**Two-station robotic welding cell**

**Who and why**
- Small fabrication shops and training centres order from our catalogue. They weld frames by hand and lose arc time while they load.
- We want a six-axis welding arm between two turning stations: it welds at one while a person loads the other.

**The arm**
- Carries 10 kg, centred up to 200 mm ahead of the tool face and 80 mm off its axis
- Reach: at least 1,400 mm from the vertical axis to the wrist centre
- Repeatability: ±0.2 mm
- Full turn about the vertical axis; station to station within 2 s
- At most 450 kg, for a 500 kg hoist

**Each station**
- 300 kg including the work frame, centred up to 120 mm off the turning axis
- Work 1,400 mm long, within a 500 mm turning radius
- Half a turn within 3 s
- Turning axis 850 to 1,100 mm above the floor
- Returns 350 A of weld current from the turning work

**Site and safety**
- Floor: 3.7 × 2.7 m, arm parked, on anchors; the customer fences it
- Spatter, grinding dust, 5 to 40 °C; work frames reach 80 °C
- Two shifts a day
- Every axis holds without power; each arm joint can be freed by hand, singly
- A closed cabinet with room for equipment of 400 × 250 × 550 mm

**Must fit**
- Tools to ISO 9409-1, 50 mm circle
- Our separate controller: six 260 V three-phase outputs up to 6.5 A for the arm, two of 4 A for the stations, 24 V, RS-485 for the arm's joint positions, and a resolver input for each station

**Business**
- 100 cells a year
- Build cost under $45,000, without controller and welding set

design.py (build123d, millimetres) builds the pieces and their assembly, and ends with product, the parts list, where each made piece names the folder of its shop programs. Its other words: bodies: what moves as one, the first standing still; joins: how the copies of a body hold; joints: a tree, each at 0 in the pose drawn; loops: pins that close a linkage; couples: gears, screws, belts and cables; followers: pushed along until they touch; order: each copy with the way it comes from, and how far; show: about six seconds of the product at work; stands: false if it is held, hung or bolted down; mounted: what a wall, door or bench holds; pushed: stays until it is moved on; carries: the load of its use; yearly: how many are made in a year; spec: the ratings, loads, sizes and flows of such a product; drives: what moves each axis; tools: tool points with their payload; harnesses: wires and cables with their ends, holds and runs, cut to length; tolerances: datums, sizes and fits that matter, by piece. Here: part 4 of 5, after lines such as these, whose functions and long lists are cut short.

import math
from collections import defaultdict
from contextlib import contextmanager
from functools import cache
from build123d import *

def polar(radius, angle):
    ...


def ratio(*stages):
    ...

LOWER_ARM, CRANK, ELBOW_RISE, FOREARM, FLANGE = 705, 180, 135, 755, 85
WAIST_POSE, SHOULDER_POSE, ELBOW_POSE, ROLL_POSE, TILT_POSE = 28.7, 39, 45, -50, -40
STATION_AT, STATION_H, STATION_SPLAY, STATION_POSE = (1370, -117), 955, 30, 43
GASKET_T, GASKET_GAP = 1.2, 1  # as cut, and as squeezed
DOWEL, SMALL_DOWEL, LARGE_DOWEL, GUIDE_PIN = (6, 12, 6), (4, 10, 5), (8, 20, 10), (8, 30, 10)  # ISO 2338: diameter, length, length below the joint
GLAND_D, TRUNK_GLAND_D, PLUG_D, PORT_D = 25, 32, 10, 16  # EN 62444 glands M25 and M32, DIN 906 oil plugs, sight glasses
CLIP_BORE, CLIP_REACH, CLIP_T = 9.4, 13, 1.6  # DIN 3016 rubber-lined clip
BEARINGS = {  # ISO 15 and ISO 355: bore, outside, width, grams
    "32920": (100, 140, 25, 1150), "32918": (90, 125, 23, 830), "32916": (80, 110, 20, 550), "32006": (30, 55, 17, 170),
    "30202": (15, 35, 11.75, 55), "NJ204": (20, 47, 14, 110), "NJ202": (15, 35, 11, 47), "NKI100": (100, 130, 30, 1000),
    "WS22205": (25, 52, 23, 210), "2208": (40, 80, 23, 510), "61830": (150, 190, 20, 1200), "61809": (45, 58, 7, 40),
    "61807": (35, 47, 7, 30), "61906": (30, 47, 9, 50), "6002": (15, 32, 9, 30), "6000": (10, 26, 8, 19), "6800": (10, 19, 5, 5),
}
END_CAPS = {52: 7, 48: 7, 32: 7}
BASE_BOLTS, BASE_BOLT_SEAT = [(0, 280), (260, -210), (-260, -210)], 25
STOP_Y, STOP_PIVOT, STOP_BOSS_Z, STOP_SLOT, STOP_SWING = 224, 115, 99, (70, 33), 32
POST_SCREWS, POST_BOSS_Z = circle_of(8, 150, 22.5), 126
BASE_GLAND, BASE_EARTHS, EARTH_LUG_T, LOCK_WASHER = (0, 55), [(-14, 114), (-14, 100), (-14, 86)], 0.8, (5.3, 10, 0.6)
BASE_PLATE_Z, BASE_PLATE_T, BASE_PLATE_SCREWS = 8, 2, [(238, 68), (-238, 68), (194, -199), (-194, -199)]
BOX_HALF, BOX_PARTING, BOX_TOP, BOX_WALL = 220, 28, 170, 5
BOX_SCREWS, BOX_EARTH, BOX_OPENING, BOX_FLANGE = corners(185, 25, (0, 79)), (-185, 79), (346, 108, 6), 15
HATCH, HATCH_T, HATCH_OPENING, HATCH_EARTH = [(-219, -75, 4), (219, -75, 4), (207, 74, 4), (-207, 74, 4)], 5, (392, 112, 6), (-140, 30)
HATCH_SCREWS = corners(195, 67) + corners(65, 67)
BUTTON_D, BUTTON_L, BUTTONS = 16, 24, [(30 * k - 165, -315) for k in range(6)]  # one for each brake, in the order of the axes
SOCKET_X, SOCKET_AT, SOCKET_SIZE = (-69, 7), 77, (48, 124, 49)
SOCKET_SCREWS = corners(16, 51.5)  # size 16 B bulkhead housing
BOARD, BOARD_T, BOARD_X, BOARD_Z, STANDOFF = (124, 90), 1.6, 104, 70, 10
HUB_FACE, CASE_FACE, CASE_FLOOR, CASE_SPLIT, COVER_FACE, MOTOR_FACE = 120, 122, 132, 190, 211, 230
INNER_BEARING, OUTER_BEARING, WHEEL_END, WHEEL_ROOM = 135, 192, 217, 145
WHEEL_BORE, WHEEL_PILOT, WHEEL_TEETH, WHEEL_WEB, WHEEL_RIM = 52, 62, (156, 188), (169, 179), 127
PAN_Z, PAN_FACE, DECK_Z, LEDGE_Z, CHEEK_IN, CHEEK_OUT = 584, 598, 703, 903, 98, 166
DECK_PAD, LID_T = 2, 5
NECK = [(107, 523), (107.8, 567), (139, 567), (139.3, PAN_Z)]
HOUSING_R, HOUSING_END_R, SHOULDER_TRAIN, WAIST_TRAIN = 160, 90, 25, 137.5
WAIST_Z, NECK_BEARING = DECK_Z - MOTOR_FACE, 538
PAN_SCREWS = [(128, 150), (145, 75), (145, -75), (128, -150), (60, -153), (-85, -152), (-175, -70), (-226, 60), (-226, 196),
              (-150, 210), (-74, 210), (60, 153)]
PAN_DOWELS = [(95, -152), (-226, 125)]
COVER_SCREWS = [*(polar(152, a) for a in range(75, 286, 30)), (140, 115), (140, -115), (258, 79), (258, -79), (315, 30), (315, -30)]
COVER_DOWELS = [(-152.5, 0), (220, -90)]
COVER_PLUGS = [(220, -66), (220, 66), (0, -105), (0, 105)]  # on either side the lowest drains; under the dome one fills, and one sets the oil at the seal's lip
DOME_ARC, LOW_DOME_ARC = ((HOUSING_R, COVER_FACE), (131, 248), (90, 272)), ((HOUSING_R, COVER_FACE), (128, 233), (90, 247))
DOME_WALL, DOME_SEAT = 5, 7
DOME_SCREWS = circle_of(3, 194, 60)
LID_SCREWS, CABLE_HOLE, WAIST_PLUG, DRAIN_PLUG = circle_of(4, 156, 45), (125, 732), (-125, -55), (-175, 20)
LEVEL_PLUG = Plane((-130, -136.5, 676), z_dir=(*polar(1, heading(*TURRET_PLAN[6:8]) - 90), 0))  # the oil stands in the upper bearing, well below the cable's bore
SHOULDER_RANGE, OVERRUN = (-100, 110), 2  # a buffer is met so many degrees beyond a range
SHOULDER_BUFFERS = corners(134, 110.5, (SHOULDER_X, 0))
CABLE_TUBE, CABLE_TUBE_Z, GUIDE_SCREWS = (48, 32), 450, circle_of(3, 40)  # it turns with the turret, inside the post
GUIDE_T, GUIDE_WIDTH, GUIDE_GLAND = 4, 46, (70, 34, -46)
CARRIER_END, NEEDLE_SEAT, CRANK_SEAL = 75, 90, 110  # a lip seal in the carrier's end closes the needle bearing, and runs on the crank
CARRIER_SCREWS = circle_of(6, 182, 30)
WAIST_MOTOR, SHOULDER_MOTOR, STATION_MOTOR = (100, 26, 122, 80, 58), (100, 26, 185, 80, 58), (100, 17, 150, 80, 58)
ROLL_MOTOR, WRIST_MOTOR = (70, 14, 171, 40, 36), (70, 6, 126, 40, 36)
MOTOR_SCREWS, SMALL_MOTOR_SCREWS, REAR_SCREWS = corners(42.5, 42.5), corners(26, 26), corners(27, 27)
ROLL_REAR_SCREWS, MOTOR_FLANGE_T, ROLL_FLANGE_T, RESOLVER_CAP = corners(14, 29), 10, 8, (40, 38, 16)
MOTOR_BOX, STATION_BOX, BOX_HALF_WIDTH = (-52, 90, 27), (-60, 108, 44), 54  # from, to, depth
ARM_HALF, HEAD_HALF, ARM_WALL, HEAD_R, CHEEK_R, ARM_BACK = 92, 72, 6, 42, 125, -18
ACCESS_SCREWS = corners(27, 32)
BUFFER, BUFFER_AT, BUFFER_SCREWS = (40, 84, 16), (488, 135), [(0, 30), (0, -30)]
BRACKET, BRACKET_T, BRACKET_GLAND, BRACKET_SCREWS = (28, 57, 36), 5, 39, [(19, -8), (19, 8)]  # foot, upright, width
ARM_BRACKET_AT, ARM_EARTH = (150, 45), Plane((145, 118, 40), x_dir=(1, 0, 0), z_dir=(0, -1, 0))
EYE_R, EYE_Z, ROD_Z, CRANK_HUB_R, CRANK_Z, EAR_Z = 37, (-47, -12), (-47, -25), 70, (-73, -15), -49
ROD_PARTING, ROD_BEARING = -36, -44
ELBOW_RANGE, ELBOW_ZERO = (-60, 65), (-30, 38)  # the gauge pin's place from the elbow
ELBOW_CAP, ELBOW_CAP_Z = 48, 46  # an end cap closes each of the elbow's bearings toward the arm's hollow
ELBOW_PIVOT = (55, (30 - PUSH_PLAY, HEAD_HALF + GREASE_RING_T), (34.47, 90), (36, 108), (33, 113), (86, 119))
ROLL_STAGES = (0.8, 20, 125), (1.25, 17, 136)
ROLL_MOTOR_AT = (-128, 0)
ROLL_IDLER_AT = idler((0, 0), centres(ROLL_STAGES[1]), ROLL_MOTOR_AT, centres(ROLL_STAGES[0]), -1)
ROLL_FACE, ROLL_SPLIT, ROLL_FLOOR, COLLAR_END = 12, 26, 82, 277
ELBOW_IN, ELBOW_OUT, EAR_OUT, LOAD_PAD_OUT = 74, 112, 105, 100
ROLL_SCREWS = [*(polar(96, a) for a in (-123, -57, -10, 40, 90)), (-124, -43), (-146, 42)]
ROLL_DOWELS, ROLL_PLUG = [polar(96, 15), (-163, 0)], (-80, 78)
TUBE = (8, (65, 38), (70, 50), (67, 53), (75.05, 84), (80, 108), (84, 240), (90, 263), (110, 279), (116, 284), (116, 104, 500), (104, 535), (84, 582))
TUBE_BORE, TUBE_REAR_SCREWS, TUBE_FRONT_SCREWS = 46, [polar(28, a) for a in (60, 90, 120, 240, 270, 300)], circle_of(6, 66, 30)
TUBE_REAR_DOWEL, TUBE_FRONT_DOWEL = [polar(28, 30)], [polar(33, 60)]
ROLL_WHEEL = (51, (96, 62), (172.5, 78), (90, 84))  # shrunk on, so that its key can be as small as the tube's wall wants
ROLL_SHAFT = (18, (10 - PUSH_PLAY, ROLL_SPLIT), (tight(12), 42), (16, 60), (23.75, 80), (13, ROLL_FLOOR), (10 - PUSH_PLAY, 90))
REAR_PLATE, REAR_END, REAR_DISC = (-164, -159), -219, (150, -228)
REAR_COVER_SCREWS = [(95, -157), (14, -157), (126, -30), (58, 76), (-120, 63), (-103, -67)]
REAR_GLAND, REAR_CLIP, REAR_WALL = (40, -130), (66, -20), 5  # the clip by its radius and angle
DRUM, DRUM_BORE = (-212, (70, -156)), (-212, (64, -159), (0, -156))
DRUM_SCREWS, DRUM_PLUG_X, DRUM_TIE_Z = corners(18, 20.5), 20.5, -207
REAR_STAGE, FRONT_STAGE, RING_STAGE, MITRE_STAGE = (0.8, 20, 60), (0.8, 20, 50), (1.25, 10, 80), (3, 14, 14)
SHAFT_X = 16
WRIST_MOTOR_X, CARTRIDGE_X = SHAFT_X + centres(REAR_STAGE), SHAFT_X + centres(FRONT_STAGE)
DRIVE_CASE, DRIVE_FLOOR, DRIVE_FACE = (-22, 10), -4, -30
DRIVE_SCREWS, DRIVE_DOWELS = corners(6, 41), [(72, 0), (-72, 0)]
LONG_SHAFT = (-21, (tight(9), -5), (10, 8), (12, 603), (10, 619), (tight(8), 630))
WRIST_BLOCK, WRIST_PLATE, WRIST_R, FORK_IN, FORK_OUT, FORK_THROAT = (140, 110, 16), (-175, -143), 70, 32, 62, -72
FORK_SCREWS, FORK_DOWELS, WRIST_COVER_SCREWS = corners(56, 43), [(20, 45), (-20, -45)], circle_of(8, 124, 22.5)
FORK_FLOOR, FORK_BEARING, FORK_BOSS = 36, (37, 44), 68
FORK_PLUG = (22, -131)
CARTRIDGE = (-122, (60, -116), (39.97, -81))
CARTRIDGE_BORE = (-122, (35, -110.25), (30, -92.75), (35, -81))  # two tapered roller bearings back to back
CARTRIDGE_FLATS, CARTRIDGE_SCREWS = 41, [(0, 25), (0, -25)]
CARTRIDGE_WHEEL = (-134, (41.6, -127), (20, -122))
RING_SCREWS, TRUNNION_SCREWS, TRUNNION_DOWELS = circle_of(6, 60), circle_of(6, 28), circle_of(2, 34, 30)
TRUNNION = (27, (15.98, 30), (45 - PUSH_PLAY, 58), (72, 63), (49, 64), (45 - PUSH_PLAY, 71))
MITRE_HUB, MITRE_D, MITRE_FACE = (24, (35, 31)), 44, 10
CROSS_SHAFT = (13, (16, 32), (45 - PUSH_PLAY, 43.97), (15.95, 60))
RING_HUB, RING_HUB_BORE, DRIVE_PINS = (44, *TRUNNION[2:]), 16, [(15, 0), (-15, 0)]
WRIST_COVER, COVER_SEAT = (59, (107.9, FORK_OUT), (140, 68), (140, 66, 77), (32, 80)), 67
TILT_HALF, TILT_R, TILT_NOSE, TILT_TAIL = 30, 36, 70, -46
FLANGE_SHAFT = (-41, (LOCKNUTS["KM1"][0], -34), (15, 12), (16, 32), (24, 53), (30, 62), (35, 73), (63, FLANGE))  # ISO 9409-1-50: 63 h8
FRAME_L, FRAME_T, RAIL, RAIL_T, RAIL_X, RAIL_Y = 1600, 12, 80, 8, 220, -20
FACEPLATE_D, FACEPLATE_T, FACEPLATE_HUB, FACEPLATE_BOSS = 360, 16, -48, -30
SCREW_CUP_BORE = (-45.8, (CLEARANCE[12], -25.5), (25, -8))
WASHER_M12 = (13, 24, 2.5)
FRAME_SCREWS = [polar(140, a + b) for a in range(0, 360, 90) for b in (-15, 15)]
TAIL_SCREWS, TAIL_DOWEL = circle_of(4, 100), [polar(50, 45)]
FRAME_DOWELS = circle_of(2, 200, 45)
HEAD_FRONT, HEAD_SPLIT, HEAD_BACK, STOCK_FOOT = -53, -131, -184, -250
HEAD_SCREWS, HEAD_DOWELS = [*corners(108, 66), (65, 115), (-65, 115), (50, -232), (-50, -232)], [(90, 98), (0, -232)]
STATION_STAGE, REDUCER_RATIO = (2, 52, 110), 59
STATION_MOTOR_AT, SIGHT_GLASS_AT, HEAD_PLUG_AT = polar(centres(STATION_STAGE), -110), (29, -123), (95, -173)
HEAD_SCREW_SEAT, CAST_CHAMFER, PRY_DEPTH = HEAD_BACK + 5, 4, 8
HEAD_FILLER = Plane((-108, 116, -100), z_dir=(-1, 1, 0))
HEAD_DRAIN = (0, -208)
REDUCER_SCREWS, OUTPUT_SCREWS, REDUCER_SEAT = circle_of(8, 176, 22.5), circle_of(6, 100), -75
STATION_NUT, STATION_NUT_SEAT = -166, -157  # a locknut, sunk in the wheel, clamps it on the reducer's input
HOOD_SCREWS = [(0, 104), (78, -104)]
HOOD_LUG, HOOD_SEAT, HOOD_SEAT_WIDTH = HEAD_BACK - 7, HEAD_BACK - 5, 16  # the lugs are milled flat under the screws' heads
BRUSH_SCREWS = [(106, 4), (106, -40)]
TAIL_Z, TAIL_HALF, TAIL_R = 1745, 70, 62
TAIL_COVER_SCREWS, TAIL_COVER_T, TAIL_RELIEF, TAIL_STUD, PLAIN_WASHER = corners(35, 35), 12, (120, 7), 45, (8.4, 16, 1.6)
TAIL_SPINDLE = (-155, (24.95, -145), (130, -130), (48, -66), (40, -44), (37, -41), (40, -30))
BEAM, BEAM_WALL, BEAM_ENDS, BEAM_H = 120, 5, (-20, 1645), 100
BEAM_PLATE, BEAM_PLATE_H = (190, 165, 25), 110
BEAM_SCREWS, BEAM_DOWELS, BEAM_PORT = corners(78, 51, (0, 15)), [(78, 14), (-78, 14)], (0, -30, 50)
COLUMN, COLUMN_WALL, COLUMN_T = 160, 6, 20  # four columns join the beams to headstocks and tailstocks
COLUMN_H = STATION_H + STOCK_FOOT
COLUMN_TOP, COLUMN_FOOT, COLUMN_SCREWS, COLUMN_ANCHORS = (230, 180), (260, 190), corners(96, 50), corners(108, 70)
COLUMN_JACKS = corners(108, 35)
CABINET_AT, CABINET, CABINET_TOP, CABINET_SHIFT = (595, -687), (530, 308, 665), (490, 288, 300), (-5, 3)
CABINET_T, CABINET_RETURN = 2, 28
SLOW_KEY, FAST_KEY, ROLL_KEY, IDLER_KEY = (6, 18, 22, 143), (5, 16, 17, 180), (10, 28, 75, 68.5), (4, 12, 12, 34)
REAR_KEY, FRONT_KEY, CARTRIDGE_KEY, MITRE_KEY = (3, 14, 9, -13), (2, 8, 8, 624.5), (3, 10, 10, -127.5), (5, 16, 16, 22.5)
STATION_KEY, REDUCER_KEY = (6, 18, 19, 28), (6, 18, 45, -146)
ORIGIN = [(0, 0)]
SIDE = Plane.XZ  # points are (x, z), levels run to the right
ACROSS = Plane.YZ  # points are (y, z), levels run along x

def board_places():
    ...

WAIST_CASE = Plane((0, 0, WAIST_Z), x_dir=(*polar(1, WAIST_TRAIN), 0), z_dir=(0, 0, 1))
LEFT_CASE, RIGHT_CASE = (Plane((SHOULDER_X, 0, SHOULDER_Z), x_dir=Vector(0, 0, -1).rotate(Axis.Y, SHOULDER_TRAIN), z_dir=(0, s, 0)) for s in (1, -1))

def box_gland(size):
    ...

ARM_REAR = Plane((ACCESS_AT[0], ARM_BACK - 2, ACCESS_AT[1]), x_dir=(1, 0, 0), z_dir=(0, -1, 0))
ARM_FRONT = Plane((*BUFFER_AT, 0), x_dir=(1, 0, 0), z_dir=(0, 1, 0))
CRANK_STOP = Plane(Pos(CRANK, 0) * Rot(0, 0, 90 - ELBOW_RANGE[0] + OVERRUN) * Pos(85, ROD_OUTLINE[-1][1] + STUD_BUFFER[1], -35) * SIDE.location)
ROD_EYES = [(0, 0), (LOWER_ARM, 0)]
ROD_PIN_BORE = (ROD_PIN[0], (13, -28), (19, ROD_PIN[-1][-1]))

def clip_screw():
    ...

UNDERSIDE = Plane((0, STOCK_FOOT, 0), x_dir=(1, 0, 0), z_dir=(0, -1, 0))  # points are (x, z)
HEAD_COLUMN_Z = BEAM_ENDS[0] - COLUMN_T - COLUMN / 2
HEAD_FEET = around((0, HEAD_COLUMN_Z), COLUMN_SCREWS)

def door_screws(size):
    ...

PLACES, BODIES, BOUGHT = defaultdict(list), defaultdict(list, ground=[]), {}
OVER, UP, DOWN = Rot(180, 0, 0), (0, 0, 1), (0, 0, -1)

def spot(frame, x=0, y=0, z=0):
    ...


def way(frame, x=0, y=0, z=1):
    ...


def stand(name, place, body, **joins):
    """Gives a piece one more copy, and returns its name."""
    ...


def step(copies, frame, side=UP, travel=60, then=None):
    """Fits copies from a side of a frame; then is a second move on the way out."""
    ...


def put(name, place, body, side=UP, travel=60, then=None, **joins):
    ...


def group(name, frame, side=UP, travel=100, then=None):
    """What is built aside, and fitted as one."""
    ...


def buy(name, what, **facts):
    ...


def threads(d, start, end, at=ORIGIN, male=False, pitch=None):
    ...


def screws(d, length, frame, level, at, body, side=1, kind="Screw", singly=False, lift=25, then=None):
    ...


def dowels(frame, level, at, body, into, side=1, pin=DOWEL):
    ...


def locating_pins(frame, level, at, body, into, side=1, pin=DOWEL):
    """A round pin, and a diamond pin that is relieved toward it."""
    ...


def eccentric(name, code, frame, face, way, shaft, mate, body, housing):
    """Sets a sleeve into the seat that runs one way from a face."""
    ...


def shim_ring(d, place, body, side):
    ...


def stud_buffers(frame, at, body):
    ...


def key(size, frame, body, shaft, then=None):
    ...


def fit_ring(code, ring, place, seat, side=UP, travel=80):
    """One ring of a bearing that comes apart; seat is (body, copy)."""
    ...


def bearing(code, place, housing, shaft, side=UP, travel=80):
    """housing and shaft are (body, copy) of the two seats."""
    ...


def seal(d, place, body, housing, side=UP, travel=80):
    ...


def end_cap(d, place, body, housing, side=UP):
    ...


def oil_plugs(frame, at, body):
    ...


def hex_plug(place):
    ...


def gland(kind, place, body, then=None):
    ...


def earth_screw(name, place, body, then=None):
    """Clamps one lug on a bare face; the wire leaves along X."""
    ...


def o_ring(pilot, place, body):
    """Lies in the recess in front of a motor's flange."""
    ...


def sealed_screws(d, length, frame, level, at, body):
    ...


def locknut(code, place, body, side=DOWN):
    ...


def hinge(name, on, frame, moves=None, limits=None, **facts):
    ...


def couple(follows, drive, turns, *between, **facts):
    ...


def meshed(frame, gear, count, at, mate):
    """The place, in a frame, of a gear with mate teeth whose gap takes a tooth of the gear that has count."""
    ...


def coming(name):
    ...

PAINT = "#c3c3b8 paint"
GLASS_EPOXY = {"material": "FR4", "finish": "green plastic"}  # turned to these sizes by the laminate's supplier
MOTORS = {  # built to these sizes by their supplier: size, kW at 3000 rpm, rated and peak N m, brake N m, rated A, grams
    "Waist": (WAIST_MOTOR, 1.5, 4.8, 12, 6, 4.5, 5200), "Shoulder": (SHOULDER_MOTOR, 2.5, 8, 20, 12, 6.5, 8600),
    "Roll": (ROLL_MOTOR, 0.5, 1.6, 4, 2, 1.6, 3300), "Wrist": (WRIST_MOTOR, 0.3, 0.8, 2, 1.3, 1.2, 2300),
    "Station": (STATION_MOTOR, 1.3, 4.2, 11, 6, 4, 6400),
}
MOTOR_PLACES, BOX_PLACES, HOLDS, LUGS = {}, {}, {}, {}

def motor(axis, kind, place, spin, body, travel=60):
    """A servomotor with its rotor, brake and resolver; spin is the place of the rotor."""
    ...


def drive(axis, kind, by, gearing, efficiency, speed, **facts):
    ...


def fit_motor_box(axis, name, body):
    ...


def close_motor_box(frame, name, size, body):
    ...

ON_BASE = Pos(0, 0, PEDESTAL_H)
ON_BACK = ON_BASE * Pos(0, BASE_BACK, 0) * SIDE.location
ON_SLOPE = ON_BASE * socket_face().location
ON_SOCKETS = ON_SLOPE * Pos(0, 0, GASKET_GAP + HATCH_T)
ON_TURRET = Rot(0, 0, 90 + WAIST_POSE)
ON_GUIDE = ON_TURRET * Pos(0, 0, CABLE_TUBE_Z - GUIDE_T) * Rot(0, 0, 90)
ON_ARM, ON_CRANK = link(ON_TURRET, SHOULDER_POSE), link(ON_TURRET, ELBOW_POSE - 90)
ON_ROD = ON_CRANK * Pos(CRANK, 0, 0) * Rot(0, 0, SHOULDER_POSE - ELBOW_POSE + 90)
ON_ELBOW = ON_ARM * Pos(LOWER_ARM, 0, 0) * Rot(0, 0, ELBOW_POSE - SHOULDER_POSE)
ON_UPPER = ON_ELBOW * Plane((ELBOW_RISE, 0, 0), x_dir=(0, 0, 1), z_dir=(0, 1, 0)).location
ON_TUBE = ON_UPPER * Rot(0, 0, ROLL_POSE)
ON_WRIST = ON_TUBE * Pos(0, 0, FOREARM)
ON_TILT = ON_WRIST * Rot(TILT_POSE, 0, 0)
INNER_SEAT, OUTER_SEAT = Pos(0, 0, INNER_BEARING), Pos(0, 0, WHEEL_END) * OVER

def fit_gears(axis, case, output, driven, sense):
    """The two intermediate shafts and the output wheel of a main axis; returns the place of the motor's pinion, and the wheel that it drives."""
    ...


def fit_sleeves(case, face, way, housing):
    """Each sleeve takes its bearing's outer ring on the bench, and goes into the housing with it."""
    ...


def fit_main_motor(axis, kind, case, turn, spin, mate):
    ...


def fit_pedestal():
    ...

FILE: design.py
def fit_waist():
    case = ON_TURRET * WAIST_CASE.location
    with group("waist", Pos()):
        post = put("Waist post", Pos(), "ground")
        with group("pan", Pos()):
            pan = put("Pan", ON_TURRET, "turret")
            fit_sleeves(case, CASE_FLOOR, -1, pan)
            seal(100, Pos(0, 0, NECK[0][1] + 1), "turret", pan, DOWN)
            oil_plugs(ON_TURRET * Pos(*DRAIN_PLUG, PAN_Z) * OVER, ORIGIN, "turret")
            bearing("32920", Pos(0, 0, NECK_BEARING), ("turret", pan), ("ground", post))
        put("Waist spacer", Pos(), "ground")
        mesh = fit_gears("waist", case, Pos(0, 0, WAIST_Z), "ground", -1)
        locating_pins(ON_TURRET, PAN_FACE, PAN_DOWELS, "turret", pan, pin=GUIDE_PIN)  # they clock the casting before the small bearings enter
        with group("turret", ON_TURRET, UP, 130):
            turret = put("Turret", ON_TURRET, "turret")
            fit_ring("32920", "outer", case * OUTER_SEAT, ("turret", turret))
            fit_sleeves(case, CASE_SPLIT, 1, turret)
            for side in (ON_TURRET * plane.location for plane in (LEFT_CASE, RIGHT_CASE)):
                seal(100, side * Pos(0, 0, CASE_FACE + 0.5), "turret", turret)
                fit_ring("32920", "outer", side * INNER_SEAT, ("turret", turret))
                fit_sleeves(side, CASE_FLOOR, -1, turret)
        screws(8, 20, ON_TURRET, PAN_Z + 8, PAN_SCREWS, "turret", -1)
    screws(12, 40, ON_BASE, POST_BOSS_Z + 2, POST_SCREWS, "ground", -1)
    oil_plugs(ON_TURRET * Pos(0, 0, DECK_Z - DECK_PAD), [WAIST_PLUG], "turret")
    oil_plugs(ON_TURRET * LEVEL_PLUG.location, ORIGIN, "turret")
    with group("waist lid", ON_TURRET, UP, 270):
        lid = put("Waist lid", ON_TURRET * Pos(0, 0, DECK_Z), "turret")
        put("Cable tube", ON_TURRET * Rot(0, 0, 90), "turret", DOWN, weld=lid)  # TIG fillet
    screws(6, 16, ON_TURRET, DECK_Z + LID_T, LID_SCREWS, "turret")
    put("Cable guide", ON_GUIDE, "turret", DOWN, 110)
    screws(4, 12, ON_GUIDE, 0, GUIDE_SCREWS, "turret", -1)
    fit_main_motor("waist", "Waist", case, -WAIST_TRAIN - 90, *mesh)


def fit_base():
    hinge("waist", "ground", Pos(0, 0, PAN_Z), "turret", [-180 - WAIST_POSE, 180 - WAIST_POSE])
    base = put("Base", ON_BASE, "ground")
    pivot = ON_BASE * Pos(0, STOP_Y, STOP_PIVOT)
    put("Stop pin", pivot, "stop pin", UP, 140)
    put(buy("Dowel 12x70", "ISO2338 12x70"), pivot * Rot(-90, 0, 0) * Pos(0, 0, -34), "ground", UP, 90, press=base)
    hinge("stop pin", "ground", pivot * Rot(-90, 0, 0), limits=[-STOP_SWING, STOP_SWING])
    fit_waist()
    post = buy("Standoff", "hexagon standoff M3x10, male and female", material="brass C360",
               threads=threads(3, 0, -5, male=True) + threads(3, STANDOFF, STANDOFF - 6))
    step([stand(post, ON_BACK * Pos(x, z), "ground") for x, z in board_places()], ON_BACK)
    put("Measuring board", ON_BACK * Pos(BOARD_X, BOARD_Z, STANDOFF), "ground")
    put("Brake board", ON_BACK * Pos(-BOARD_X, BOARD_Z, STANDOFF), "ground")
    screws(3, 6, ON_BACK, STANDOFF + BOARD_T, board_places(), "ground")


FOOT_BRACKET, IN_BRACKET = ON_ARM * Pos(*ARM_BRACKET_AT, ARM_HALF - ARM_WALL) * OVER, Pos(0, 0, BRACKET_GLAND) * Rot(0, -90, 0)


def fit_bracket(place, level, length):
    put("Cable bracket", place, "lower arm", UP, 20, (-330, 0, 0))
    screws(5, length, place, level, BRACKET_SCREWS, "lower arm", -1)


def fit_shoulder():
    # The controller ends the ranges, and keeps the arm off cabinet, floor and frames; buffers catch shoulder and elbow if they overrun.
    hinge("shoulder", "turret", ON_ARM, "lower arm", [limit - SHOULDER_POSE for limit in SHOULDER_RANGE])
    # The elbow's range counts from the lower arm, so the crank's moves with the shoulder; it is given for the shoulder as drawn
    hinge("elbow", "turret", ON_CRANK * Pos(0, 0, -INNER_BEARING), "crank", [limit + SHOULDER_POSE - ELBOW_POSE for limit in ELBOW_RANGE])
    stud_buffers(ON_TURRET * Pos(0, 0, LEDGE_Z), SHOULDER_BUFFERS, "turret")
    right = ON_TURRET * RIGHT_CASE.location
    with group("lower arm", Pos(), UP, 320):
        arm = put("Lower arm", ON_ARM, "lower arm")
        bearing("61830", ON_ARM * Pos(0, 0, -106), ("lower arm", arm), ("turret", "Carrier-1"), DOWN)
        with group("carrier", right, UP, 60):
            carrier = put("Carrier", right, "turret")
            seal(CRANK_SEAL, right * Pos(0, 0, CARRIER_END), "turret", carrier, DOWN)
        with group("crank", ON_CRANK, UP, 50, (300, 0, 0)):
            crank = put("Crank", ON_CRANK, "crank")
            stud_buffers(ON_CRANK * CRANK_STOP.location, ORIGIN, "crank")
        bearing("NKI100", right * Pos(0, 0, NEEDLE_SEAT), ("turret", carrier), ("crank", crank))  # packed with grease
        fit_bracket(FOOT_BRACKET, -ARM_WALL, 12)
        put(buy("Buffer", "polyurethane buffer 40x84x16 on a steel plate", finish=PAINT, grams=110), ON_ARM * ARM_FRONT.location, "lower arm")
        screws(6, 12, ON_ARM * ARM_FRONT.location, 4, BUFFER_SCREWS, "lower arm")
    for axis, plane, output, driven, sense in (("shoulder", LEFT_CASE, ON_ARM, "lower arm", 1), ("elbow", RIGHT_CASE, ON_CRANK * OVER, "crank", -1)):
        case, large = ON_TURRET * plane.location, coming("Output wheel")
        if axis == "elbow":
            sealed_screws(8, 20, case, CASE_FLOOR - 1, CARRIER_SCREWS, "turret")
        mesh = fit_gears(axis, case, output, driven, sense)
        end_cap(WHEEL_BORE, case * Pos(0, 0, WHEEL_END - 8), driven, large)
        locating_pins(case, CASE_SPLIT, COVER_DOWELS, "turret", "Turret-1", pin=GUIDE_PIN)
        with group(f"{axis} cover", case, UP, 60):
            cover = put("Gear cover", case, "turret")
            put("Bearing shim", case * Pos(0, 0, WHEEL_END), "turret", DOWN)
            fit_ring("32920", "outer", case * OUTER_SEAT, ("turret", cover))
            fit_sleeves(case, CASE_SPLIT, 1, cover)
        screws(6, 25, case, COVER_FACE - 7, COVER_SCREWS, "turret")
        oil_plugs(case * Pos(0, 0, COVER_FACE), COVER_PLUGS, "turret")
        name, arc, length = ("Dome", DOME_ARC, 65) if axis == "shoulder" else ("Low dome", LOW_DOME_ARC, 40)
        put(name, case, "turret")
        screws(6, length, case, arc[2][1] - DOME_SEAT, DOME_SCREWS, "turret")
        sleeve = ON_TURRET * Plane((CABLE_HOLE[0], 0, CABLE_HOLE[1]), z_dir=(0, sense, 0)).location
        put(buy("Cable sleeve", "rubber hose 19x25, cut 74 long", material="rubber NBR", finish="black rubber"), sleeve, "turret", UP, 90, press="Turret-1")
        fit_main_motor(axis, "Shoulder", case, 0, *mesh)


def fit_small_motor(axis, kind, place, spin, body, stage, mate, follows):
    by = motor(axis, kind, place, spin, body)
    small = put("Small pinion", spin, f"{axis} rotor", press=by[1])  # shrunk in likewise
    hinge(f"{axis} rotor", body, spin)
    couple(f"{axis} rotor", follows, -ratio(stage), small, mate)
    return by


def fit_roll():
    fast, slow = ROLL_STAGES
    hinge("roll", "upper arm", ON_UPPER * Pos(0, 0, ROLL_FLOOR), "forearm", [-200 - ROLL_POSE, 200 - ROLL_POSE])
    housing, tube = ("upper arm", put("Elbow housing", ON_UPPER, "upper arm")), ("forearm", "Forearm tube-1")
    front = ON_UPPER * Pos(0, 0, 240)
    fit_ring("32918", "outer", front, housing)
    with group("forearm tube", ON_TUBE, UP, 280):  # a split drift sets the seal as the tube goes home
        put("Forearm tube", ON_TUBE, "forearm")
        seal(110, ON_UPPER * Pos(0, 0, COLLAR_END) * OVER, *housing, UP, 280)
        fit_ring("32918", "inner", front, tube, DOWN, 280)
    bearing("32916", ON_UPPER * Pos(0, 0, 105) * OVER, housing, tube, UP, 110)
    place, journal = meshed(ON_UPPER, ON_TUBE, slow[2], ROLL_IDLER_AT, slow[1]), ("roll idler", "Roll pinion-1")
    sleeve = eccentric("Roll sleeve", "6000", ON_UPPER, ROLL_FLOOR, 1, ROLL_IDLER_AT, (0, 0), *housing)
    bearing("6000", place * Pos(0, 0, ROLL_FLOOR), sleeve, journal, DOWN)
    put("Roll shim", ON_TUBE * Pos(0, 0, ROLL_WHEEL[-1][-1]), "forearm", DOWN, 90)
    key(ROLL_KEY, ON_TUBE, *tube, (0, 0, -90))
    large = put("Roll wheel", ON_TUBE, "forearm", DOWN, 90, press=tube[1])
    locknut("KM14", ON_TUBE * Pos(0, 0, ROLL_WHEEL[0] - 12), "forearm")
    with group("roll idler", ON_UPPER, DOWN):
        put("Roll pinion", place, "roll idler")
        key(IDLER_KEY, place, *journal)
        mate = put("Roll idler", place, "roll idler", DOWN, press=journal[1])
    hinge("roll idler", "upper arm", place * Pos(0, 0, ROLL_FLOOR))
    couple("roll idler", "roll", -ratio(slow), journal[1], large)
    locating_pins(ON_UPPER, ROLL_SPLIT, ROLL_DOWELS, *housing, -1)
    with group("roll cover", ON_UPPER, DOWN, 60):
        cover = put("Roll cover", ON_UPPER, "upper arm")
        sleeve = eccentric("Roll sleeve", "6000", ON_UPPER, ROLL_SPLIT, -1, ROLL_IDLER_AT, (0, 0), "upper arm", cover)
        bearing("6000", place * Pos(0, 0, ROLL_SHAFT[0]), sleeve, journal)
        seal(65, ON_UPPER * Pos(0, 0, ROLL_FACE + 2), "upper arm", cover)
    screws(5, 20, ON_UPPER, ROLL_FACE + 6, ROLL_SCREWS, "upper arm", -1)
    oil_plugs(ON_UPPER * Pos(*ROLL_PLUG, ROLL_FACE) * OVER, ORIGIN, "upper arm")
    face, spin = ON_UPPER * Pos(*ROLL_MOTOR_AT, ROLL_FACE), meshed(ON_UPPER * Pos(0, 0, ROLL_FACE), place, fast[2], ROLL_MOTOR_AT, fast[1])
    o_ring(ROLL_MOTOR[3], face, "upper arm")
    with group("roll motor", ON_UPPER, DOWN, 60):
        by = fit_small_motor("roll", "Roll", face, spin, "upper arm", fast, mate, "roll idler")
    screws(5, 16, face, -ROLL_FLANGE_T, SMALL_MOTOR_SCREWS, "upper arm", -1)
    drive("roll", "Roll", by, ratio(fast, slow), 0.9, 360)


def wrist_train(side, ring_angle):
    """The places of the ring gear's hub, its pinion, the long shaft and the rotor, on one side of the wrist."""
    half = ON_TUBE * Rot(0, 0, side)
    hub = half * Pos(0, 0, FOREARM) * ACROSS.location * Rot(0, 0, ring_angle)
    small = half * Pos(CARTRIDGE_X, 0, FOREARM) * Rot(0, 0, 180 / RING_STAGE[1] + ring_angle * ratio(RING_STAGE))
    shaft = meshed(half, small, FRONT_STAGE[2], (SHAFT_X, 0), FRONT_STAGE[1])
    return half, hub, small, shaft, meshed(half * Pos(0, 0, DRIVE_FACE), shaft, REAR_STAGE[2], (WRIST_MOTOR_X, 0), REAR_STAGE[1])


TRAINS = {"tilt": wrist_train(0, TILT_POSE), "flange": wrist_train(180, 90 + 180 / MITRE_STAGE[1] - TILT_POSE)}


def fit_wrist_drive():
    dowels(ON_TUBE, TUBE[0], TUBE_REAR_DOWEL, "forearm", "Forearm tube-1", -1, SMALL_DOWEL)
    dowels(ON_TUBE, TUBE[-1][-1], TUBE_FRONT_DOWEL, "forearm", "Forearm tube-1", 1, LARGE_DOWEL)
    with group("drive case", ON_TUBE, DOWN, 60):
        case = put("Drive case", ON_TUBE, "forearm")
        for k, (axis, train) in enumerate(TRAINS.items(), 1):
            bearing("6800", train[3] * Pos(0, 0, TUBE[0] - 5), ("forearm", case), (f"{axis} long shaft", f"Long shaft-{k}"))
    screws(5, 16, ON_TUBE, DRIVE_FLOOR + 6, TUBE_REAR_SCREWS, "forearm", -1)
    for axis, train in TRAINS.items():
        body = f"{axis} long shaft"
        shaft = put("Long shaft", train[3], body, UP, 620)
        key(REAR_KEY, train[3], body, shaft, (0, 0, -40))
        hinge(body, "forearm", train[3] * Pos(0, 0, TUBE[0]))
    for k, ((axis, train), level) in enumerate(zip(TRAINS.items(), (-12, -20)), 1):
        put("Shaft wheel", train[3] * Pos(0, 0, level), f"{axis} long shaft", DOWN, 40, press=f"Long shaft-{k}")
    with group("wrist plate", ON_TUBE):
        back = put("Wrist plate", ON_WRIST, "forearm")
        for k, (axis, train) in enumerate(TRAINS.items(), 1):
            bearing("6800", train[3] * Pos(0, 0, LONG_SHAFT[3][1]), ("forearm", back), (f"{axis} long shaft", f"Long shaft-{k}"), DOWN)
    screws(8, 35, ON_WRIST, WRIST_PLATE[1] - 9, TUBE_FRONT_SCREWS, "forearm")
    locating_pins(ON_WRIST, WRIST_PLATE[1], FORK_DOWELS, "forearm", back)
    for k, (axis, train) in enumerate(TRAINS.items(), 1):
        key(FRONT_KEY, train[3], f"{axis} long shaft", f"Long shaft-{k}")
        put("Shaft pinion", train[3], f"{axis} long shaft", press=f"Long shaft-{k}")
    locating_pins(ON_TUBE, DRIVE_CASE[0], DRIVE_DOWELS, "forearm", case, -1)
    with group("wrist motors", ON_TUBE, DOWN, 60):
        put("Motor plate", ON_TUBE, "forearm")
        for k, (axis, (half, _, _, _, spin)) in enumerate(TRAINS.items(), 1):
            place = half * Pos(WRIST_MOTOR_X, 0, DRIVE_FACE)
            by = fit_small_motor(axis, "Wrist", place, spin, "forearm", REAR_STAGE, f"Shaft wheel-{k}", f"{axis} long shaft")
            screws(5, 10, place, 2.5, SMALL_MOTOR_SCREWS, "forearm")
            limits = {} if axis == "tilt" else {"rated": 20, "peak": 45, "with": "tilt"}  # the drive's current limit; the mitre pair bears the brake's 78 N m
            drive(axis, "Wrist", by, ratio(REAR_STAGE, FRONT_STAGE, RING_STAGE), 0.85, 360 if axis == "tilt" else 450, **limits)
    screws(4, 16, ON_TUBE, DRIVE_FACE, DRIVE_SCREWS, "forearm", -1)


def fit_mitre(place, body, shaft):
    name = buy("Mitre gear", f"hardened and lapped mitre gear, module {MITRE_STAGE[0]}, {MITRE_STAGE[1]} teeth", material="case-hardening steel 16MnCr5")
    return put(name, place, body, DOWN, 70, press=shaft)


def fit_wrist():
    lapped = {"material": "case-hardening steel 16MnCr5"}
    hinge("tilt", "forearm", ON_WRIST * ACROSS.location, "tilt body", [-120 - TILT_POSE, 120 - TILT_POSE])
    hinge("flange", "tilt body", ON_TILT, "tool flange", [-400, 400])
    hinge("cross shaft", "tilt body", TRAINS["flange"][1] * Pos(0, 0, TILT_HALF))
    hinge("ring hub", "forearm", TRAINS["flange"][1] * Pos(0, 0, 64))
    fork = put("Fork", ON_WRIST, "forearm")
    with group("tilt body", ON_WRIST, UP, 130):
        body, journal = ("tilt body", put("Tilt body", ON_TILT, "tilt body")), ("tool flange", "Tool flange-1")
        with group("tool flange", ON_TILT, UP, 120):
            put("Tool flange", ON_TILT, "tool flange")
            seal(35, ON_TILT * Pos(0, 0, TILT_NOSE) * OVER, *body, UP, 120)
            bearing("61906", ON_TILT * Pos(0, 0, FLANGE_SHAFT[4][1]), body, journal, DOWN, 110)
            shim_ring(16, ON_TILT * Pos(0, 0, MITRE_HUB[1][1]), "tool flange", DOWN)
            key(MITRE_KEY, ON_TILT, *journal)
            driven = fit_mitre(ON_TILT, *journal)
        bearing("6002", ON_TILT * Pos(0, 0, -35), body, journal, DOWN)
        locknut("KM1", ON_TILT * Pos(0, 0, -39), "tool flange")
        end_cap(32, ON_TILT * Pos(0, 0, TILT_TAIL + END_CAPS[32]) * OVER, *body)
    hub = TRAINS["flange"][1]
    with group("cross shaft", hub):
        cross = "cross shaft", put("Cross shaft", hub, "cross shaft")
        dowels(hub, CROSS_SHAFT[-2][1], DRIVE_PINS, *cross)
        shim_ring(16, hub * Pos(0, 0, MITRE_HUB[1][1]), "cross shaft", DOWN)
        key(MITRE_KEY, hub, *cross)
        with group("mitre gear", hub, DOWN, 70):
            driver = fit_mitre(hub, *cross)
            bearing("61807", hub * Pos(0, 0, MITRE_HUB[0]), body, ("cross shaft", driver))
        couple("cross shaft", "flange", -1, driver, driven)
    for k, (axis, (half, hub, small, _, _)) in enumerate(TRAINS.items(), 1):
        seat_place, spindle = half * Pos(CARTRIDGE_X, 0, FOREARM), (f"{axis} pinion", f"Ring pinion-{k}")
        with group(f"{axis} cartridge", half, DOWN, 120):
            sleeve, front = ("forearm", put("Cartridge", seat_place, "forearm")), seat_place * Pos(0, 0, CARTRIDGE_BORE[2][1])
            fit_ring("30202", "outer", front, sleeve)
            with group(f"{axis} ring pinion", half, UP, 80):
                put(buy("Ring pinion", "lapped bevel pinion shaft, module 1.25, 10 teeth, hardened", threads=threads(10, -133, -141, male=True, pitch=0.75), **lapped),
                    small, spindle[0])
                shim_ring(15, small * Pos(0, 0, CARTRIDGE[-1][-1]), spindle[0], DOWN)
                fit_ring("30202", "inner", front, spindle, DOWN)
            bearing("30202", seat_place * Pos(0, 0, CARTRIDGE_BORE[1][1]) * OVER, sleeve, spindle)
        screws(4, 16, seat_place, CARTRIDGE[0], CARTRIDGE_SCREWS, "forearm", -1)
        key(CARTRIDGE_KEY, small, *spindle, (0, 0, -40))
        gear = put("Cartridge wheel", small, spindle[0], DOWN)
        locknut("KM0", small * Pos(0, 0, CARTRIDGE_WHEEL[0] - 4), spindle[0])
        name, carried = ("Trunnion", "tilt body") if axis == "tilt" else ("Ring hub", "ring hub")
        inner = ("tilt body", "Trunnion-1") if axis == "tilt" else cross
        seal(45, hub * Pos(0, 0, FORK_IN + 0.2), "forearm", fork)
        bearing("61809", hub * Pos(0, 0, FORK_BEARING[0]), ("forearm", fork), inner)
        put("Ring spacer", hub, carried)
        with group(name.lower(), hub):
            shaft = put(name, hub, carried)
            ring = put(buy("Ring gear", "lapped bevel ring gear, module 1.25, 80 teeth, hardened", **lapped), hub * Pos(0, 0, CARTRIDGE_X), carried, DOWN)
            screws(4, 10, hub, CARTRIDGE_X + 9, RING_SCREWS, carried, -1)
            if axis == "tilt":
                dowels(hub, TILT_HALF, TRUNNION_DOWELS, carried, shaft, -1)  # they carry the tilt's torque
        if axis == "tilt":
            screws(5, 40, hub, 62, TRUNNION_SCREWS, carried)
        lid = half * Pos(0, 0, FOREARM) * ACROSS.location
        with group(f"{axis} cover", lid, UP, 60):
            cover = put("Wrist cover", lid, "forearm")
            put("Wrist shim", lid * Pos(0, 0, TRUNNION[-1][1]), "forearm", DOWN)
            bearing("61809", hub * Pos(0, 0, 64), ("forearm", cover), (carried, shaft), DOWN)
        screws(5, 12, lid, COVER_SEAT, WRIST_COVER_SCREWS, "forearm")
        side = 1 if axis == "tilt" else -1
        oil_plugs(ON_WRIST * Plane((side * WRIST_BLOCK[0] / 2, *FORK_PLUG), z_dir=(side, 0, 0)).location, ORIGIN, "forearm")
        hinge(spindle[0], "forearm", small * Pos(0, 0, CARTRIDGE[0]))
        couple(spindle[0], "tilt" if axis == "tilt" else "ring hub", ratio(RING_STAGE), spindle[1], ring)
        couple(f"{axis} long shaft", spindle[0], -ratio(FRONT_STAGE), f"Shaft pinion-{k}", gear)


def fit_upper_arm():
    hinge("elbow pivot", "lower arm", ON_ELBOW, "upper arm")
    hinge("rod", "crank", ON_ROD * Pos(0, 0, ROD_PARTING))
    sides = [ON_ELBOW, ON_ELBOW * OVER]
    for k, side in enumerate(sides, 1):
        end_cap(ELBOW_CAP, side * Pos(0, 0, ELBOW_CAP_Z + END_CAPS[ELBOW_CAP]) * OVER, "lower arm", "Lower arm-1", DOWN)
        bearing("32006", side * Pos(0, 0, ELBOW_PIVOT[0]), ("lower arm", "Lower arm-1"), ("upper arm", f"Elbow pivot-{k}"))
        put(buy("Grease ring", "steel sealing disc for bearing 32006", material="steel DC01", finish="zinc steel"), side * Pos(0, 0, HEAD_HALF), "upper arm")
    with group("upper arm", ON_UPPER, (0, 1, 0), 150):
        fit_roll()
        fit_wrist_drive()
        with group("wrist", ON_WRIST):
            fit_wrist()
        screws(8, 35, ON_WRIST, WRIST_PLATE[0] + 11, FORK_SCREWS, "forearm", -1, singly=True)
        put("Cable drum", ON_TUBE, "forearm", DOWN)
        screws(4, 10, ON_TUBE, DRUM_BORE[1][1], DRUM_SCREWS, "forearm", -1, lift=60)
        back = put("Rear plate", ON_UPPER * Pos(0, 0, REAR_PLATE[0]), "upper arm", DOWN, 70)
        seal(70, ON_UPPER * Pos(0, 0, REAR_PLATE[0]), "upper arm", back, DOWN)
        screws(5, 12, ON_UPPER * Pos(*ROLL_MOTOR_AT), REAR_PLATE[0], ROLL_REAR_SCREWS, "upper arm", -1)
    for side in sides:
        put("Pivot shim", side * Pos(0, 0, ELBOW_OUT), "upper arm")
        put("Elbow pivot", side, "upper arm", UP, 70)
    eyes = [(ON_ROD * Pos(*at), body) for at, body in zip(ROD_EYES, ("crank", "upper arm"))]
    with group("rod", ON_ROD, UP, 5, (0, -200, 0)):
        rod = put("Rod", ON_ROD, "rod")
        for k, (eye, body) in enumerate(eyes, 1):
            bearing("WS22205", eye * Pos(0, 0, ROD_BEARING), ("rod", rod), (body, f"Rod pin-{k}"))
    for eye, body in eyes:
        put("Rod pin", eye, body, UP, 45)
        screws(12, 45 if body == "crank" else 55, eye, ROD_PIN_BORE[1][1], ORIGIN, body)
        end_cap(52, eye * Pos(0, 0, EYE_Z[1] - END_CAPS[52]), "rod", rod)

def close_arm():
    """The harness is made on the bench and drawn in with its plugs on; then split glands close round it, and the covers go on."""
    HOLDS["deck"] = gland("Trunk", ON_TURRET * Pos(0, 0, DECK_Z + LID_T), "turret", then=(-400, 0, 0))
    for axis, box in BOX_PLACES.items():
        HOLDS[axis] = gland("Motor", box * Pos(*box_gland(MOTOR_BOX)) * OVER * Rot(0, 0, 90), "turret", then=(0, -40, 0))
        close_motor_box(box, "Motor box", MOTOR_BOX, "turret")
    HOLDS["arm foot"] = gland("Arm", FOOT_BRACKET * IN_BRACKET, "lower arm", then=(0, 250, 250))
    earth_screw("arm", ON_ARM * ARM_EARTH.location, "lower arm", (-330, 0, 220))
    rear = ON_ARM * ARM_REAR.location
    with group("access plate", rear):  # its gland is closed on a bight of the harness, outside the opening
        put("Access plate", rear, "lower arm")
        fit_bracket(rear * Pos(-8, 0, 0) * OVER, -3, 8)
        HOLDS["arm head"] = gland("Arm", rear * Pos(-8, 0, 0) * OVER * IN_BRACKET, "lower arm")
    screws(4, 10, rear, 3, ACCESS_SCREWS, "lower arm")
    HOLDS["rear cover"] = gland("Arm", ON_UPPER * Pos(*REAR_GLAND, REAR_PLATE[1]), "upper arm")
    place = ON_UPPER * Pos(*clip_screw()[0], REAR_PLATE[0]) * Rot(0, 0, REAR_CLIP[1]) * OVER
    clip = put(buy("Cable clip", "rubber-lined P-clip DIN 3016, 10 mm", material="steel DC01", finish="zinc steel"), place, "upper arm")
    screws(5, 8, place, CLIP_T, ORIGIN, "upper arm")
    HOLDS["clip"] = {"by": clip, "after": clip, "at": spot(place, -CLIP_REACH, 0, CLIP_BORE / 2 + CLIP_T), "along": way(place, 0, 1, 0)}
    put("Rear gasket", ON_UPPER * Pos(0, 0, REAR_PLATE[0] - GASKET_T), "upper arm", DOWN)
    put("Rear cover", ON_UPPER * Pos(0, 0, -GASKET_GAP), "upper arm", DOWN)
    screws(5, 16, ON_UPPER, REAR_PLATE[1], REAR_COVER_SCREWS, "upper arm", singly=True)


def close_base():
    """Plugs and earth lugs are fitted in the open, before the connector box goes over them."""
    HOLDS["guide"] = gland("Trunk", ON_GUIDE * Pos(*GUIDE_GLAND) * Rot(-90, 0, 0), "turret")
    HOLDS["base"] = gland("Trunk", ON_BACK * Pos(*BASE_GLAND), "ground")
    put("Base plate", ON_BASE * Pos(0, 0, BASE_PLATE_Z - BASE_PLATE_T), "ground", DOWN)
    screws(5, 10, ON_BASE, BASE_PLATE_Z - BASE_PLATE_T, BASE_PLATE_SCREWS, "ground", -1)
    for name, at in zip(("to socket", "to box", "to arm"), BASE_EARTHS):
        earth_screw(name, ON_BACK * Pos(*at), "ground")
    put("Box gasket", ON_BACK, "ground")
    with group("connector box", ON_BACK):
        put("Connector box", ON_BASE, "ground")
        button = buy("Brake button", "momentary push button 16 mm, spring return, normally open, recessed, IP67, 2 A 36 V", material="stainless steel 304", grams=15,
                     threads=threads(BUTTON_D, 0, -12, male=True, pitch=1))  # a brake is free only while its button is held
        step([stand(button, ON_BASE * Pos(x, y, BOX_TOP), "ground") for x, y in BUTTONS], ON_BASE)
    screws(6, 25, ON_BACK, BOX_FLANGE, BOX_SCREWS, "ground", lift=180)
    earth_screw("box", ON_BACK * Pos(*BOX_EARTH, BOX_FLANGE), "ground")
    put("Hatch gasket", ON_SLOPE, "ground", UP, 30)
    with group("hatch", ON_SLOPE):
        put("Hatch", ON_SLOPE * Pos(0, 0, GASKET_GAP), "ground")
        earth_screw("hatch", ON_SLOPE * Pos(*HATCH_EARTH, GASKET_GAP) * OVER, "ground")
        for x in SOCKET_X:
            put(buy("Bulkhead socket", "heavy-duty bulkhead socket size 16 B, 32 pins and leading earth, 16 A 500 V, with cover", finish=PAINT, grams=320),
                ON_SOCKETS * Pos(x, 0), "ground")
            screws(4, 10, ON_SOCKETS * Pos(x, 0), 4, SOCKET_SCREWS, "ground")
    screws(4, 12, ON_SOCKETS, 0, HATCH_SCREWS, "ground")


def fit_column(station, z, side):
    place = station * Pos(0, -STATION_H, z) * Rot(-90, 0, 180)
    foot = put("Column foot", place, "ground")
    tube = put("Column", place * Pos(0, 0, COLUMN_T), "ground", weld=foot)  # MIG fillets
    put("Column top", place * Pos(0, 0, COLUMN_H - COLUMN_T), "ground", weld=tube)
    put("Column pad", station * Pos(0, BEAM_PLATE_H - STATION_H, z + side * (COLUMN + COLUMN_T) / 2 - COLUMN_T / 2), "ground", (0, 0, side), weld=tube)
    jack = buy("Levelling screw", "ISO4026 M16x25")  # they bring tailstock and headstock into line before the feet are grouted
    step([stand(jack, place * Pos(x, y, 25), "ground") for x, y in COLUMN_JACKS], place)


def fit_headstock(axis, station, table):
    what = f"hollow cycloidal reducer {REDUCER_RATIO}:1, 490 N m rated, with main bearings and seals"
    case = put("Head case", station, "ground")
    parts = [stand(buy("Reducer case", what, finish="blackened steel", grams=4500), station, "ground"),
             stand(buy("Reducer output", what, material="steel C45", grams=6000, threads=threads(12, FACEPLATE_HUB, FACEPLATE_HUB - 23, OUTPUT_SCREWS)), table, axis),
             stand(buy("Reducer input", what, material="steel C45", grams=1500, threads=threads(40, STATION_NUT_SEAT + 0.5, STATION_NUT, male=True, pitch=1.5)),
                   station, f"{axis} input")]
    step(parts, station, DOWN, 100)
    screws(8, 35, station, -97, REDUCER_SCREWS, "ground", -1)
    key(REDUCER_KEY, station, f"{axis} input", parts[2])
    large = put("Station wheel", station, f"{axis} input", DOWN)
    locknut("KM8", station * Pos(0, 0, STATION_NUT), f"{axis} input")
    locating_pins(station, HEAD_SPLIT, HEAD_DOWELS, "ground", case, -1)
    place = station * Pos(*STATION_MOTOR_AT, HEAD_BACK)
    spin = meshed(station * Pos(0, 0, HEAD_BACK), station, STATION_STAGE[2], STATION_MOTOR_AT, STATION_STAGE[1])
    with group(f"{axis} cover", station, DOWN):
        cover = put("Head cover", station, "ground")
        o_ring(STATION_MOTOR[3], place, "ground")
        by = motor(axis, "Station", place, spin, "ground")
        screws(8, 20, place, -MOTOR_FLANGE_T, MOTOR_SCREWS, "ground", -1)
        key(STATION_KEY, spin, f"{axis} rotor", by[1], (0, 0, 50))
        small = put("Station pinion", spin * Pos(0, 0, -HEAD_BACK), f"{axis} rotor", press=by[1])
    screws(8, 60, station, HEAD_SCREW_SEAT, HEAD_SCREWS, "ground", -1)
    hex_plug(station * Pos(*HEAD_PLUG_AT, HEAD_BACK) * OVER)
    oil_plugs(station * Pos(*HEAD_DRAIN, HEAD_FRONT), ORIGIN, "ground")
    put(buy("Breather", "oil filler plug M10x1 with sintered breather", material="brass C360", finish=PAINT, threads=threads(PLUG_D, 0, -8, male=True, pitch=1)),
        station * HEAD_FILLER.location, "ground")
    put(buy("Sight glass", "oil sight glass M16x1.5", material="aluminium 6061-T6", threads=threads(PORT_D, 0, -10, male=True, pitch=1.5)),
        station * Pos(*SIGHT_GLASS_AT, HEAD_BACK) * OVER, "ground")
    put(buy("Hub disc", "glass-epoxy insulating disc 60x150, with a collar", **GLASS_EPOXY), table, axis)
    with group(f"{axis} faceplate", station, UP, 200):
        face = put("Faceplate", table, axis)
        shaft = put("Weld shaft", table, axis, DOWN, press=face)
    cup, washer = buy("Screw cup", "glass-epoxy insulating cup for a screw M12", **GLASS_EPOXY), buy("Washer M12", "ISO7089 M12")
    step([stand(cup, table * Pos(x, y), axis) for x, y in OUTPUT_SCREWS], table)
    step([stand(washer, table * Pos(x, y, SCREW_CUP_BORE[1][1]), axis) for x, y in OUTPUT_SCREWS], table)
    screws(12, 45, table, SCREW_CUP_BORE[1][1] + WASHER_M12[2], OUTPUT_SCREWS, axis)
    seal(25, station * Pos(0, 0, HEAD_BACK), "ground", cover, DOWN)
    put("Slip ring", table, axis, DOWN, press=shaft)
    put(buy("Weld brush", "two sprung copper-graphite brushes 40x25, 400 A together, in an insulated holder with weld return socket", finish=PAINT, grams=1000),
        station, "ground", (1, 0, 0))
    screws(6, 20, station, HEAD_BACK - 13, BRUSH_SCREWS, "ground", -1)
    put("Hood", station, "ground", DOWN, 80)
    screws(6, 12, station, HOOD_SEAT, HOOD_SCREWS, "ground", -1)
    hinge(f"{axis} input", "ground", station * Pos(0, 0, HEAD_SPLIT))
    hinge(f"{axis} rotor", "ground", spin)
    couple(f"{axis} input", axis, -REDUCER_RATIO, parts[2], parts[1], unit=True)
    couple(f"{axis} rotor", f"{axis} input", -ratio(STATION_STAGE), small, large)
    drive(axis, "Station", by, REDUCER_RATIO * ratio(STATION_STAGE), 0.8, 150)
    fit_motor_box(axis, "Station box", "ground")


def fit_tailstock(axis, tail, turning):
    """One self-aligning bearing carries the frame's end, and leaves it free to lean."""
    body, spindle, level = ("ground", put("Tailstock", tail, "ground")), (axis, coming("Tail spindle")), TAIL_SPINDLE[3][1]
    liner = put(buy("Tail liner", "glass-epoxy insulating sleeve 80x84x37", **GLASS_EPOXY), tail, "ground", DOWN, press=body[1])
    with group(f"{axis} spindle", tail, DOWN, 150):
        put("Tail spindle", turning, axis)
        dowels(turning, TAIL_SPINDLE[1][1], TAIL_DOWEL, *spindle, -1, LARGE_DOWEL)
        bearing("2208", tail * Pos(0, 0, level), ("ground", liner), spindle)  # the outer ring is a push fit, and slides as the frame warms
        locknut("KM8", turning * Pos(0, 0, level + BEARINGS["2208"][2]), axis, UP)
    put("Tail cover", tail * Pos(0, 0, TAIL_HALF), "ground")
    lid = tail * Pos(0, 0, TAIL_HALF + TAIL_COVER_T)
    for name, what, z in (("Stud", f"ROD M8x{TAIL_STUD}", 18), ("Washer", "ISO7089 M8", 0), ("Nut with thread lock", "ISO4032 M8", PLAIN_WASHER[2])):
        step([stand(buy(name, what), lid * Pos(x, y, z), "ground") for x, y in TAIL_COVER_SCREWS], lid)
    hex_plug(lid)
    for angle in (90, -90):
        put("Tail cap", tail * Rot(0, angle, 0), "ground", press=body[1])


def fit_station(axis, side):
    """side is 1 for the left station and -1 for the right."""
    station = Pos(-side * STATION_AT[0], STATION_AT[1], STATION_H) * Rot(0, 0, 180 - side * STATION_SPLAY) * SIDE.location
    table, low = station * Rot(0, 0, side * STATION_POSE), station * Pos(0, BEAM_PLATE_H - STATION_H)
    hinge(axis, "ground", station * Pos(0, 0, REDUCER_SEAT), limits=[limit - side * STATION_POSE for limit in (-180, 180)])
    fit_column(station, HEAD_COLUMN_Z, 1)
    fit_column(station, TAIL_Z, -1)
    near, far = BEAM_ENDS[0] + BEAM_PLATE[2], BEAM_ENDS[1] - BEAM_PLATE[2]
    with group(f"{axis} beam", station, (side, 0, 0), 250):
        beam = put("Floor beam", station * Pos(0, BEAM_H - STATION_H, near), "ground")
        put("Beam plate", low * Pos(0, 0, BEAM_ENDS[0]), "ground", DOWN, weld=beam)
        put("Beam plate", low * Pos(0, 0, far), "ground", weld=beam)
    screws(16, 45, low, near, BEAM_SCREWS, "ground")
    screws(16, 45, low, far, BEAM_SCREWS, "ground", -1)
    with group(f"{axis} headstock", Pos()):
        fit_headstock(axis, station, table)
    screws(12, 40, station * UNDERSIDE.location, COLUMN_T, HEAD_FEET, "ground", singly=True)
    locating_pins(table, 0, FRAME_DOWELS, axis, f"Faceplate-{len(PLACES['Faceplate'])}", pin=GUIDE_PIN)
    with group(f"{axis} frame", station, UP, 30, (side * 700, 0, 0)):
        head = put("Head plate", table, axis)
        rails = [put("Rail", table * Pos(s * RAIL_X, RAIL_Y, FRAME_L / 2) * Rot(0, 90 - 90 * s, 0) * OVER, axis, (0, 0, -s), weld=head) for s in (1, -1)]
        put("Brace", table * Pos(0, 0, (FRAME_L - FRAME_T) / 2), axis, (0, 1, 0), 100, weld=rails)
        put("Tail plate", table * Pos(0, 0, FRAME_L - FRAME_T), axis, weld=rails)
    screws(12, 40, table, FRAME_T, FRAME_SCREWS, axis)
    tail = station * Pos(0, 0, TAIL_Z)
    with group(f"{axis} tailstock", station, UP, 200):
        fit_tailstock(axis, tail, table * Pos(0, 0, TAIL_Z))
    screws(12, 40, tail * UNDERSIDE.location, COLUMN_T, COLUMN_SCREWS, "ground", singly=True)
    screws(10, 25, table, TAIL_Z + TAIL_SPINDLE[2][1], TAIL_SCREWS, axis, kind="Bolt")
    place = BOX_PLACES[axis] * Pos(*box_gland(STATION_BOX)) * OVER
    socket = put(buy("Station socket", "M23 hybrid panel socket, 12 pins, M25x1.5", material="brass C360", finish="chrome",
                     threads=threads(GLAND_D, 0, -10, male=True, pitch=1.5)), place, "ground", UP, 30, (60, 0, 0))
    close_motor_box(BOX_PLACES[axis], "Station box", STATION_BOX, "ground")
    return socket, place


fit_pedestal()
with group("arm", Pos(), UP, 60):
    fit_base()
    fit_shoulder()
    fit_upper_arm()
    LAST_BEFORE_WIRING = BODIES["rod"][-1]
    close_arm()
    close_base()
screws(16, 45, ON_BASE, BASE_BOLT_SEAT, BASE_BOLTS, "ground", singly=True, lift=80)
STATIONS = {axis: fit_station(axis, side) for axis, side in (("left station", 1), ("right station", -1))}


def fit_cabinet():
    place = Pos(*CABINET_AT)
    deck = put("Cabinet deck", place, "ground")
    for name, size, place in (("Cabinet", CABINET, place), ("Top box", CABINET_TOP, place * Pos(*CABINET_SHIFT, CABINET[2] - CABINET_T))):
        shell = put(f"{name} shell", place, "ground", weld=deck)  # TIG stitches
        door = place * Rot(0, 0, 180) * SIDE.location * Pos(0, 0, size[1] / 2 - CABINET_T)
        for at in door_screws(size):
            put(buy("Clinch nut", "CLINCH M4"), door * Pos(*at, -CABINET_T) * OVER, "ground", UP, 10, (0, -size[2], 0), press=shell)
        deck = put(f"{name} deck", place * Pos(0, 0, size[2] - CABINET_T), "ground", weld=shell)
        put(f"{name} door", door, "ground", UP, 30)
        screws(4, 8, door, CABINET_T, door_screws(size), "ground")


fit_cabinet()


# ======== Wiring
# The drives, their contactors and the stop circuit are in the controller, which is left out. From it come:
#   six three-phase outputs, 260 V, 6.5 A at most, each with earth: Bulkhead socket-1 to the motors of the arm;
#   24 V 0.3 A and RS-485: Bulkhead socket-2 to the measuring board, which excites and reads the six resolvers;
#   24 V 3.5 A and the release line, which the stop circuit cuts: Bulkhead socket-2 to the brake board, and on to the six brakes;
#     in a power cut a battery pack feeds pins 5 and 7 of that socket instead, and leaves the release line on pin 6 open;
#   260 V 4 A, the brake's 24 V and the resolver's lines of each station: Station socket to its motor.
# Base, connector box, hatch and lower arm are bonded to the power socket's leading earth contact, each wire under a screw of its own.
# Motor boxes, motor plate, cable drum and rear plate are screwed to earthed motors, on faces that are masked from the paint.
# The empty cabinet is earthed with whatever is built into it.
# A resolver's cable has three twisted pairs under a screen, which is grounded at the measuring board only.
ARM_AXES = ["waist", "shoulder", "elbow", "roll", "tilt", "flange"]
PAIR_COLOURS = ("white", "brown", "green", "yellow", "grey", "pink")


def resolver_nets(axis):
    return ["EXC_P", "EXC_N", f"SIN{axis}", "MID", f"COS{axis}", "MID"]


def brake_nets(axis):
    return [f"BRAKE{axis}", "0V_BRAKE"]


def button_nets(axis):
    return ["FUSED", f"BRAKE{axis}"]


def motor_ends(axis):
    """A keyed plug for phases, earth and brake, and one for the resolver, whose seventh pin only parks the screen."""
    kind, copy, place = MOTOR_PLACES[axis]
    size = MOTORS[kind][0]
    x, z, out = {WRIST_MOTOR: (DRUM_PLUG_X - WRIST_MOTOR_X, 0, DOWN), ROLL_MOTOR: (0, RESOLVER_CAP[2], DOWN)}.get(size, (RESOLVER_CAP[0] / 2, 11, (1, 0, 0)))
    ends = {}
    for name, plug, y in (("motor", "Mini-Fit 2x3" if size[0] == SHOULDER_MOTOR[0] else "Micro-Fit 2x3", 9), ("resolver", "JST PH 7", -7)):
        ends[f"{axis} {name}"] = {"on": copy, "by": plug, "at": spot(place, x, y, -size[2] - z), "out": way(place, *out), "row": way(place, 0, 1, 0), "keyed": "length and label"}
    return ends


def motor_wires(axis, number, pins):
    """Phases, earth and brake of a motor, from a list of six pins."""
    amps = MOTORS[MOTOR_PLACES[axis][0]][5]
    size = "AWG18" if amps > 2 else "AWG24"
    wires = [(f"{phase}{number}", f"{size} PTFE flex {colour}", amps) for phase, colour in zip("UVW", ("brown", "black", "grey"))]
    wires += [("PE", f"{size} PTFE flex green-yellow", 0), *((net, f"AWG24 PTFE flex {colour}", 0.5) for net, colour in zip(brake_nets(number), ("red", "blue")))]
    return [[net, pin, f"{axis} motor.{k}", wire, load] for k, ((net, wire, load), pin) in enumerate(zip(wires, pins), 1)]


def pins_of(end, first, count):
    return [f"{end}.{k}" for k in range(first, first + count)]


def socket_end(copy, frame, level, columns, rows, pitch):
    """The terminals behind a panel socket."""
    pins = [spot(frame, pitch * (i - (columns - 1) / 2), pitch * (j - (rows - 1) / 2), level) for j in range(rows) for i in range(columns)]
    return {"on": copy, "by": "ferrule", "at": spot(frame, 0, 0, level), "out": way(frame, *DOWN), "pins": {str(k): pin for k, pin in enumerate(pins, 1)}}


def breakout(frame, at, along):
    return {"at": spot(frame, *at), "along": way(frame, *along)}


def sleeved(*via):
    return {"via": list(via), "cover": "grey sleeve"}


def coil(frame, start, end, count):
    """Points of a spiral between two (radius, angle, level)."""
    places = [[a + (b - a) * k / (count - 1) for a, b in zip(start, end)] for k in range(count)]
    return [spot(frame, *polar(r, angle), z) for r, angle, z in places]
